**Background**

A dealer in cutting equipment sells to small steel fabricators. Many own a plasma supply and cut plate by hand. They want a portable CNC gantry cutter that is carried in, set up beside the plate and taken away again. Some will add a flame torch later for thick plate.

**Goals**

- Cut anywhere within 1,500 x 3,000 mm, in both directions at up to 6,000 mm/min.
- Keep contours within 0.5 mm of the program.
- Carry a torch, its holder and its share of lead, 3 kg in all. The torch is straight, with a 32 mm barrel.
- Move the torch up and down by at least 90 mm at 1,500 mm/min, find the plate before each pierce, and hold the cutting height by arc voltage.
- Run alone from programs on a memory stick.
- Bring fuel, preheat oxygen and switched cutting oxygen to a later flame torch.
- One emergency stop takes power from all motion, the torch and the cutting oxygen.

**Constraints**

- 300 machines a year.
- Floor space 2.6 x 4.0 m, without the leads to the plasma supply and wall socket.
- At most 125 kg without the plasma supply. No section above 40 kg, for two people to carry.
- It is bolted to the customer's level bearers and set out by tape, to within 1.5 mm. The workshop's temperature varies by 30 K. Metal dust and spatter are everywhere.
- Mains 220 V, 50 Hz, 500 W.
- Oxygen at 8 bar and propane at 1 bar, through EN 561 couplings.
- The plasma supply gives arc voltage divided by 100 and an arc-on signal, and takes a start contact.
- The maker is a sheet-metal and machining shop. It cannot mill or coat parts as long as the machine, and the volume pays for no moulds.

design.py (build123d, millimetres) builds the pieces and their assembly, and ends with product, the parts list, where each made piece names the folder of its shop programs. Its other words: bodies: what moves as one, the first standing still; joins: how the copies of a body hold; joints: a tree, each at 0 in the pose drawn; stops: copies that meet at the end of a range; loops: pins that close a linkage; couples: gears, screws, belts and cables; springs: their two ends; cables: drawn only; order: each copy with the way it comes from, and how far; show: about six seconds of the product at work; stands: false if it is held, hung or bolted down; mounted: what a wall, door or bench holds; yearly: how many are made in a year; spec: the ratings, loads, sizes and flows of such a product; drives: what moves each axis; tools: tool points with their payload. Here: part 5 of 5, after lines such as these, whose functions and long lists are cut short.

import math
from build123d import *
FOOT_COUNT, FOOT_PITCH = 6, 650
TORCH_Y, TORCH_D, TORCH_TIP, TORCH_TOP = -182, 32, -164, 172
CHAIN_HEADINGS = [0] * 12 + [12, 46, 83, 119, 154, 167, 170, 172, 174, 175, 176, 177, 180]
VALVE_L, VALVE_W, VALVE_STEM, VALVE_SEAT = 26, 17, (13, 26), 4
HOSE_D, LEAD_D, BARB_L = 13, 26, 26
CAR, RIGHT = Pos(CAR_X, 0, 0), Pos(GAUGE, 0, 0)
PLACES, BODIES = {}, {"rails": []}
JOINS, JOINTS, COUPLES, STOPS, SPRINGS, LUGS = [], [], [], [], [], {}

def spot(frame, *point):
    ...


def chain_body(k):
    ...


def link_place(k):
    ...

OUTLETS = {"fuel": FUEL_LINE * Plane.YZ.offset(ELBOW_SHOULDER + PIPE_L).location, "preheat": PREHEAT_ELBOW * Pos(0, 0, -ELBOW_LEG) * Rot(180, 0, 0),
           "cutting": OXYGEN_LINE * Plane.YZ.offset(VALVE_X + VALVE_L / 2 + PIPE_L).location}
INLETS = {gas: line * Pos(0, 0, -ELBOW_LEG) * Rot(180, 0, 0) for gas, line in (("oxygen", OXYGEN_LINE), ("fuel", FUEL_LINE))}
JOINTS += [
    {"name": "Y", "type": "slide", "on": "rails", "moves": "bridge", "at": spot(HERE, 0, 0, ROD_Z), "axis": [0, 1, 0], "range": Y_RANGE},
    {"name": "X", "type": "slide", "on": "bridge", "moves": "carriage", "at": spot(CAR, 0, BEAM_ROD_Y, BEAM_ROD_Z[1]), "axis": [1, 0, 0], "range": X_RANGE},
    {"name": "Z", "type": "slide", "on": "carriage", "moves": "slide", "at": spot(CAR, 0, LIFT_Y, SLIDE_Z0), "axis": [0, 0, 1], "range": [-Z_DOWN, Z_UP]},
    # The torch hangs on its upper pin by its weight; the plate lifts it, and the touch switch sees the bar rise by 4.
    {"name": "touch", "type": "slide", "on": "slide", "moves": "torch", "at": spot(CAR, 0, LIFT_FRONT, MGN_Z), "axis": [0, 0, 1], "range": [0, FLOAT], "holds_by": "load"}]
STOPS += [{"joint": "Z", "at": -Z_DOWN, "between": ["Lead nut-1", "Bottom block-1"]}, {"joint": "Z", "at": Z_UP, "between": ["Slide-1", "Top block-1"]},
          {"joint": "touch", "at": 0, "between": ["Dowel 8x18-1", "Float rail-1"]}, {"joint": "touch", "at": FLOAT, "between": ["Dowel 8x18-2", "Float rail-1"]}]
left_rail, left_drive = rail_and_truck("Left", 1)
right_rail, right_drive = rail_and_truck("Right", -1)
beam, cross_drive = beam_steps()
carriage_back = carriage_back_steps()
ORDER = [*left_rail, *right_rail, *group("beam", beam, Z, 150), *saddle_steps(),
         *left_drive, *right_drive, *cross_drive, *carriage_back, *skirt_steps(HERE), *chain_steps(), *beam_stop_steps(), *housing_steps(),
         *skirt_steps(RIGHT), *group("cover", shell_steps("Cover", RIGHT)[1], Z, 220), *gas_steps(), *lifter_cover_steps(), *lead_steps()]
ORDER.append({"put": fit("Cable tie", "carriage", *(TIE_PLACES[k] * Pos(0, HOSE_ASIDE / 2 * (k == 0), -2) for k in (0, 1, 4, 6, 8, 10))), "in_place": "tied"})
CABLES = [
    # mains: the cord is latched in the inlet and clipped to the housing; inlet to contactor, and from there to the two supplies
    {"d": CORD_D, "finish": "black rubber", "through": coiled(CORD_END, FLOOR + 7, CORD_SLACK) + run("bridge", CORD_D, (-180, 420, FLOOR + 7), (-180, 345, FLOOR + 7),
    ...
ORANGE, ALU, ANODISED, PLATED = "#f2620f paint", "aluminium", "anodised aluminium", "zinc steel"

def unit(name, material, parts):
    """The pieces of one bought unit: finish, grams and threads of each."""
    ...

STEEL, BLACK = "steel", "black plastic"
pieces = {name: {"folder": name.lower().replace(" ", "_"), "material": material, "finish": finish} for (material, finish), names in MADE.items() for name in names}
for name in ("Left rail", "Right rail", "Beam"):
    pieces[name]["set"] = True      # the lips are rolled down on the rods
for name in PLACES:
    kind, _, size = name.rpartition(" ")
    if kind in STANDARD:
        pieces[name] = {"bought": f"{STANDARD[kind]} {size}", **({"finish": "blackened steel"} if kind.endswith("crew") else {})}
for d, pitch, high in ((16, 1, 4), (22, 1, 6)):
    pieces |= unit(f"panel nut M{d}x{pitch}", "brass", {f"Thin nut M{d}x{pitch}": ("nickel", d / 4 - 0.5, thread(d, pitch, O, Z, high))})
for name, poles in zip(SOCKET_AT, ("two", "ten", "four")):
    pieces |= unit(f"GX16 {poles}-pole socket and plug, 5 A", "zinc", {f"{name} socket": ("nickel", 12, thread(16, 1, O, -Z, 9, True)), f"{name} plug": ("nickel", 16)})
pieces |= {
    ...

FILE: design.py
    "Earth stud": {"bought": "ISO4017 M4x16"},
    **unit("serrated lock washer DIN 6798 A 4.3", STEEL, {"Serrated lock washer": (PLATED, 0.2)}),
    **unit("crimp ring lug M4 for the earth wire", "copper", {"Earth lug": (PLATED, 1.4)}),
    **unit("rubber grommet for a 26 hole", "rubber", {"Grommet": ("black rubber", 2)}),
    **unit("rubber edge guard", "rubber", {"Edge guard": ("black rubber", 2)}),
    **unit("ten-pole plug-in terminal strip, 24 V", "PA6", {"Terminal strip": ("green plastic", 25)}),
    **unit("spring earth clamp 300 A", STEEL, {
        "Return clamp": (PLATED, 85), "Return lever": (PLATED, 80), "Return jaws": ("copper", 32), "Return rivet": (STEEL, 7),
        "Return spring": ("blackened steel", 18), "Return lug": ("copper", 12)}),
    **unit("welding cable plug 35-50", "brass", {"Return plug": ("black rubber", 90)}),
}

product = {
    "name": "Portable gantry CNC plasma and flame cutter",
    "yearly": 300,
    "pieces": pieces,
    "bodies": BODIES,
    "joins": JOINS,
    "joints": JOINTS,
    "stops": STOPS,
    "couples": COUPLES,
    "springs": SPRINGS,
    "loops": [{"between": [chain_body(len(CHAIN_HEADINGS) - 1), "carriage"], "at": spot(link_place(len(CHAIN_HEADINGS)), 0, 0, 0), "axis": [0, 1, 0]}],
    # A stepper gives 0.7 N m at 480 rpm and holds 1.2; 5:1 at 90% on a 10 mm pitch radius makes 315 and 540 N.
    # The gearmotor's 0.5 N m on a 4 mm lead at 40% makes 310 N, and 600 at the height controller's current limit;
    # screw and gearing hold the torch without a brake.
    "drives": [{"joint": "Y", "by": ["Stepper-1", "Stepper rotor-1"], "rated": 315, "peak": 540, "speed": 100},
               {"joint": "Y", "by": ["Stepper-2", "Stepper rotor-2"], "rated": 315, "peak": 540, "speed": 100},
               {"joint": "X", "by": ["Stepper-3", "Stepper rotor-3"], "rated": 315, "peak": 540, "speed": 100},
               {"joint": "Z", "by": ["Gearmotor-1", "Gearmotor shaft-1"], "rated": 310, "peak": 600, "speed": 25}],
    "tools": [{"on": "Torch nozzle-1", "at": spot(CAR, 0, TORCH_Y, TORCH_TIP), "payload_kg": 3}],
    # Rails:  220 V 50 Hz, 500 W: latched inlet with switch, 5 A fuse and filter.
    #         36 V 9.7 A: motor supply, behind the contactor; feeds three drivers of 4.2 A.
    #         24 V 6.5 A: logic supply, on a 10 A plug; 4.2 A is drawn at most, with the lifter at its current limit.
    #           Fuse F1, 2 A: controller 0.63 A, fan 0.08 A, switches 0.06 A.
    #           Fuse F2, 5 A, then the stop button: height controller 3 A, oxygen valve 0.33 A, contactor coil and relays 0.1 A.
    # Earth:  studs on housing, tray and door; from the housing to bulkhead, chain tray and beam, and through the chain to carriage and torch bar.
    # Motors: left Y from driver 2; right Y from driver 1, through the beam; X from driver 3, by the four-pole plug and the chain; 4 x 0.75 mm2, 3 A.
    #         Lifter gearmotor from the height controller's bridge, by the two-pole plug and the chain; 2 x 0.75 mm2. No brakes, no encoders.
    # Inputs: Y home and far end to the board; X home and far end, upper and lower limit, touch and the oxygen valve on the carriage's
    #         terminal strip, and by one cable through the chain and the ten-pole plug to the board; arc voltage (100:1) and arc-on by the six-pole plug.
    # Stop:   the button opens the switched 24 V, which drops the contactor, the lifter, the torch and the valve, and tells the controller.
    #         The end flags halt the axes and the torch through the controller; its input for an optional collision holder is bridged on the strip.
    #         Both Y drivers share one step signal; the bridge is squared by pushing it against the two squaring screws.
    #         The right motor turns against the left one: its A+ and A- leads are crossed at driver 1.
    "cables": CABLES,
    # Screws and plain nuts go in with medium threadlocker, but the two squaring screws go in dry, as they are moved for each squaring; the gas threads get a sealant approved for oxygen, and are leak-tested at 1 MPa.
    "order": ORDER,
    "show": [{"move": {"Z": -4}, "seconds": 0.2}, {"move": {"Z": -8, "touch": 4}, "seconds": 0.2}, {"move": {"Z": 0, "touch": 0}, "seconds": 0.3},
             {"move": {"X": -300}, "seconds": 1.2}, {"move": {"Y": -90}, "seconds": 0.5}, {"move": {"X": -40}, "seconds": 1.1}, {"move": {"Y": 0}, "seconds": 0.5},
             {"move": {"Z": 90}, "seconds": 0.7}, {"move": {"Y": 1500, "X": -400}, "seconds": 2}],
    "stands": False,
    # The feet are bolted to the user's bearers, all in one level plane.
    "mounted": [f"Rail foot-{k + 1}" for k in range(2 * FOOT_COUNT)],
    "spec": {"grams": 103000, "volts": 220, "watts": 500, "mates": [["Motor plate-1", "NEMA 23"]],
             "flows": [{"of": gas, "bar": bar, "bore": VALVE_SEAT, "in": spot(INLETS[inlet], 0, 0, BARB_L - 2), "out": spot(OUTLETS[outlet], 0, 0, BARB_L - 2)}
                       for gas, bar, inlet, outlet in (("propane", 1, "fuel", "fuel"), ("oxygen", 8, "oxygen", "preheat"))]},
}
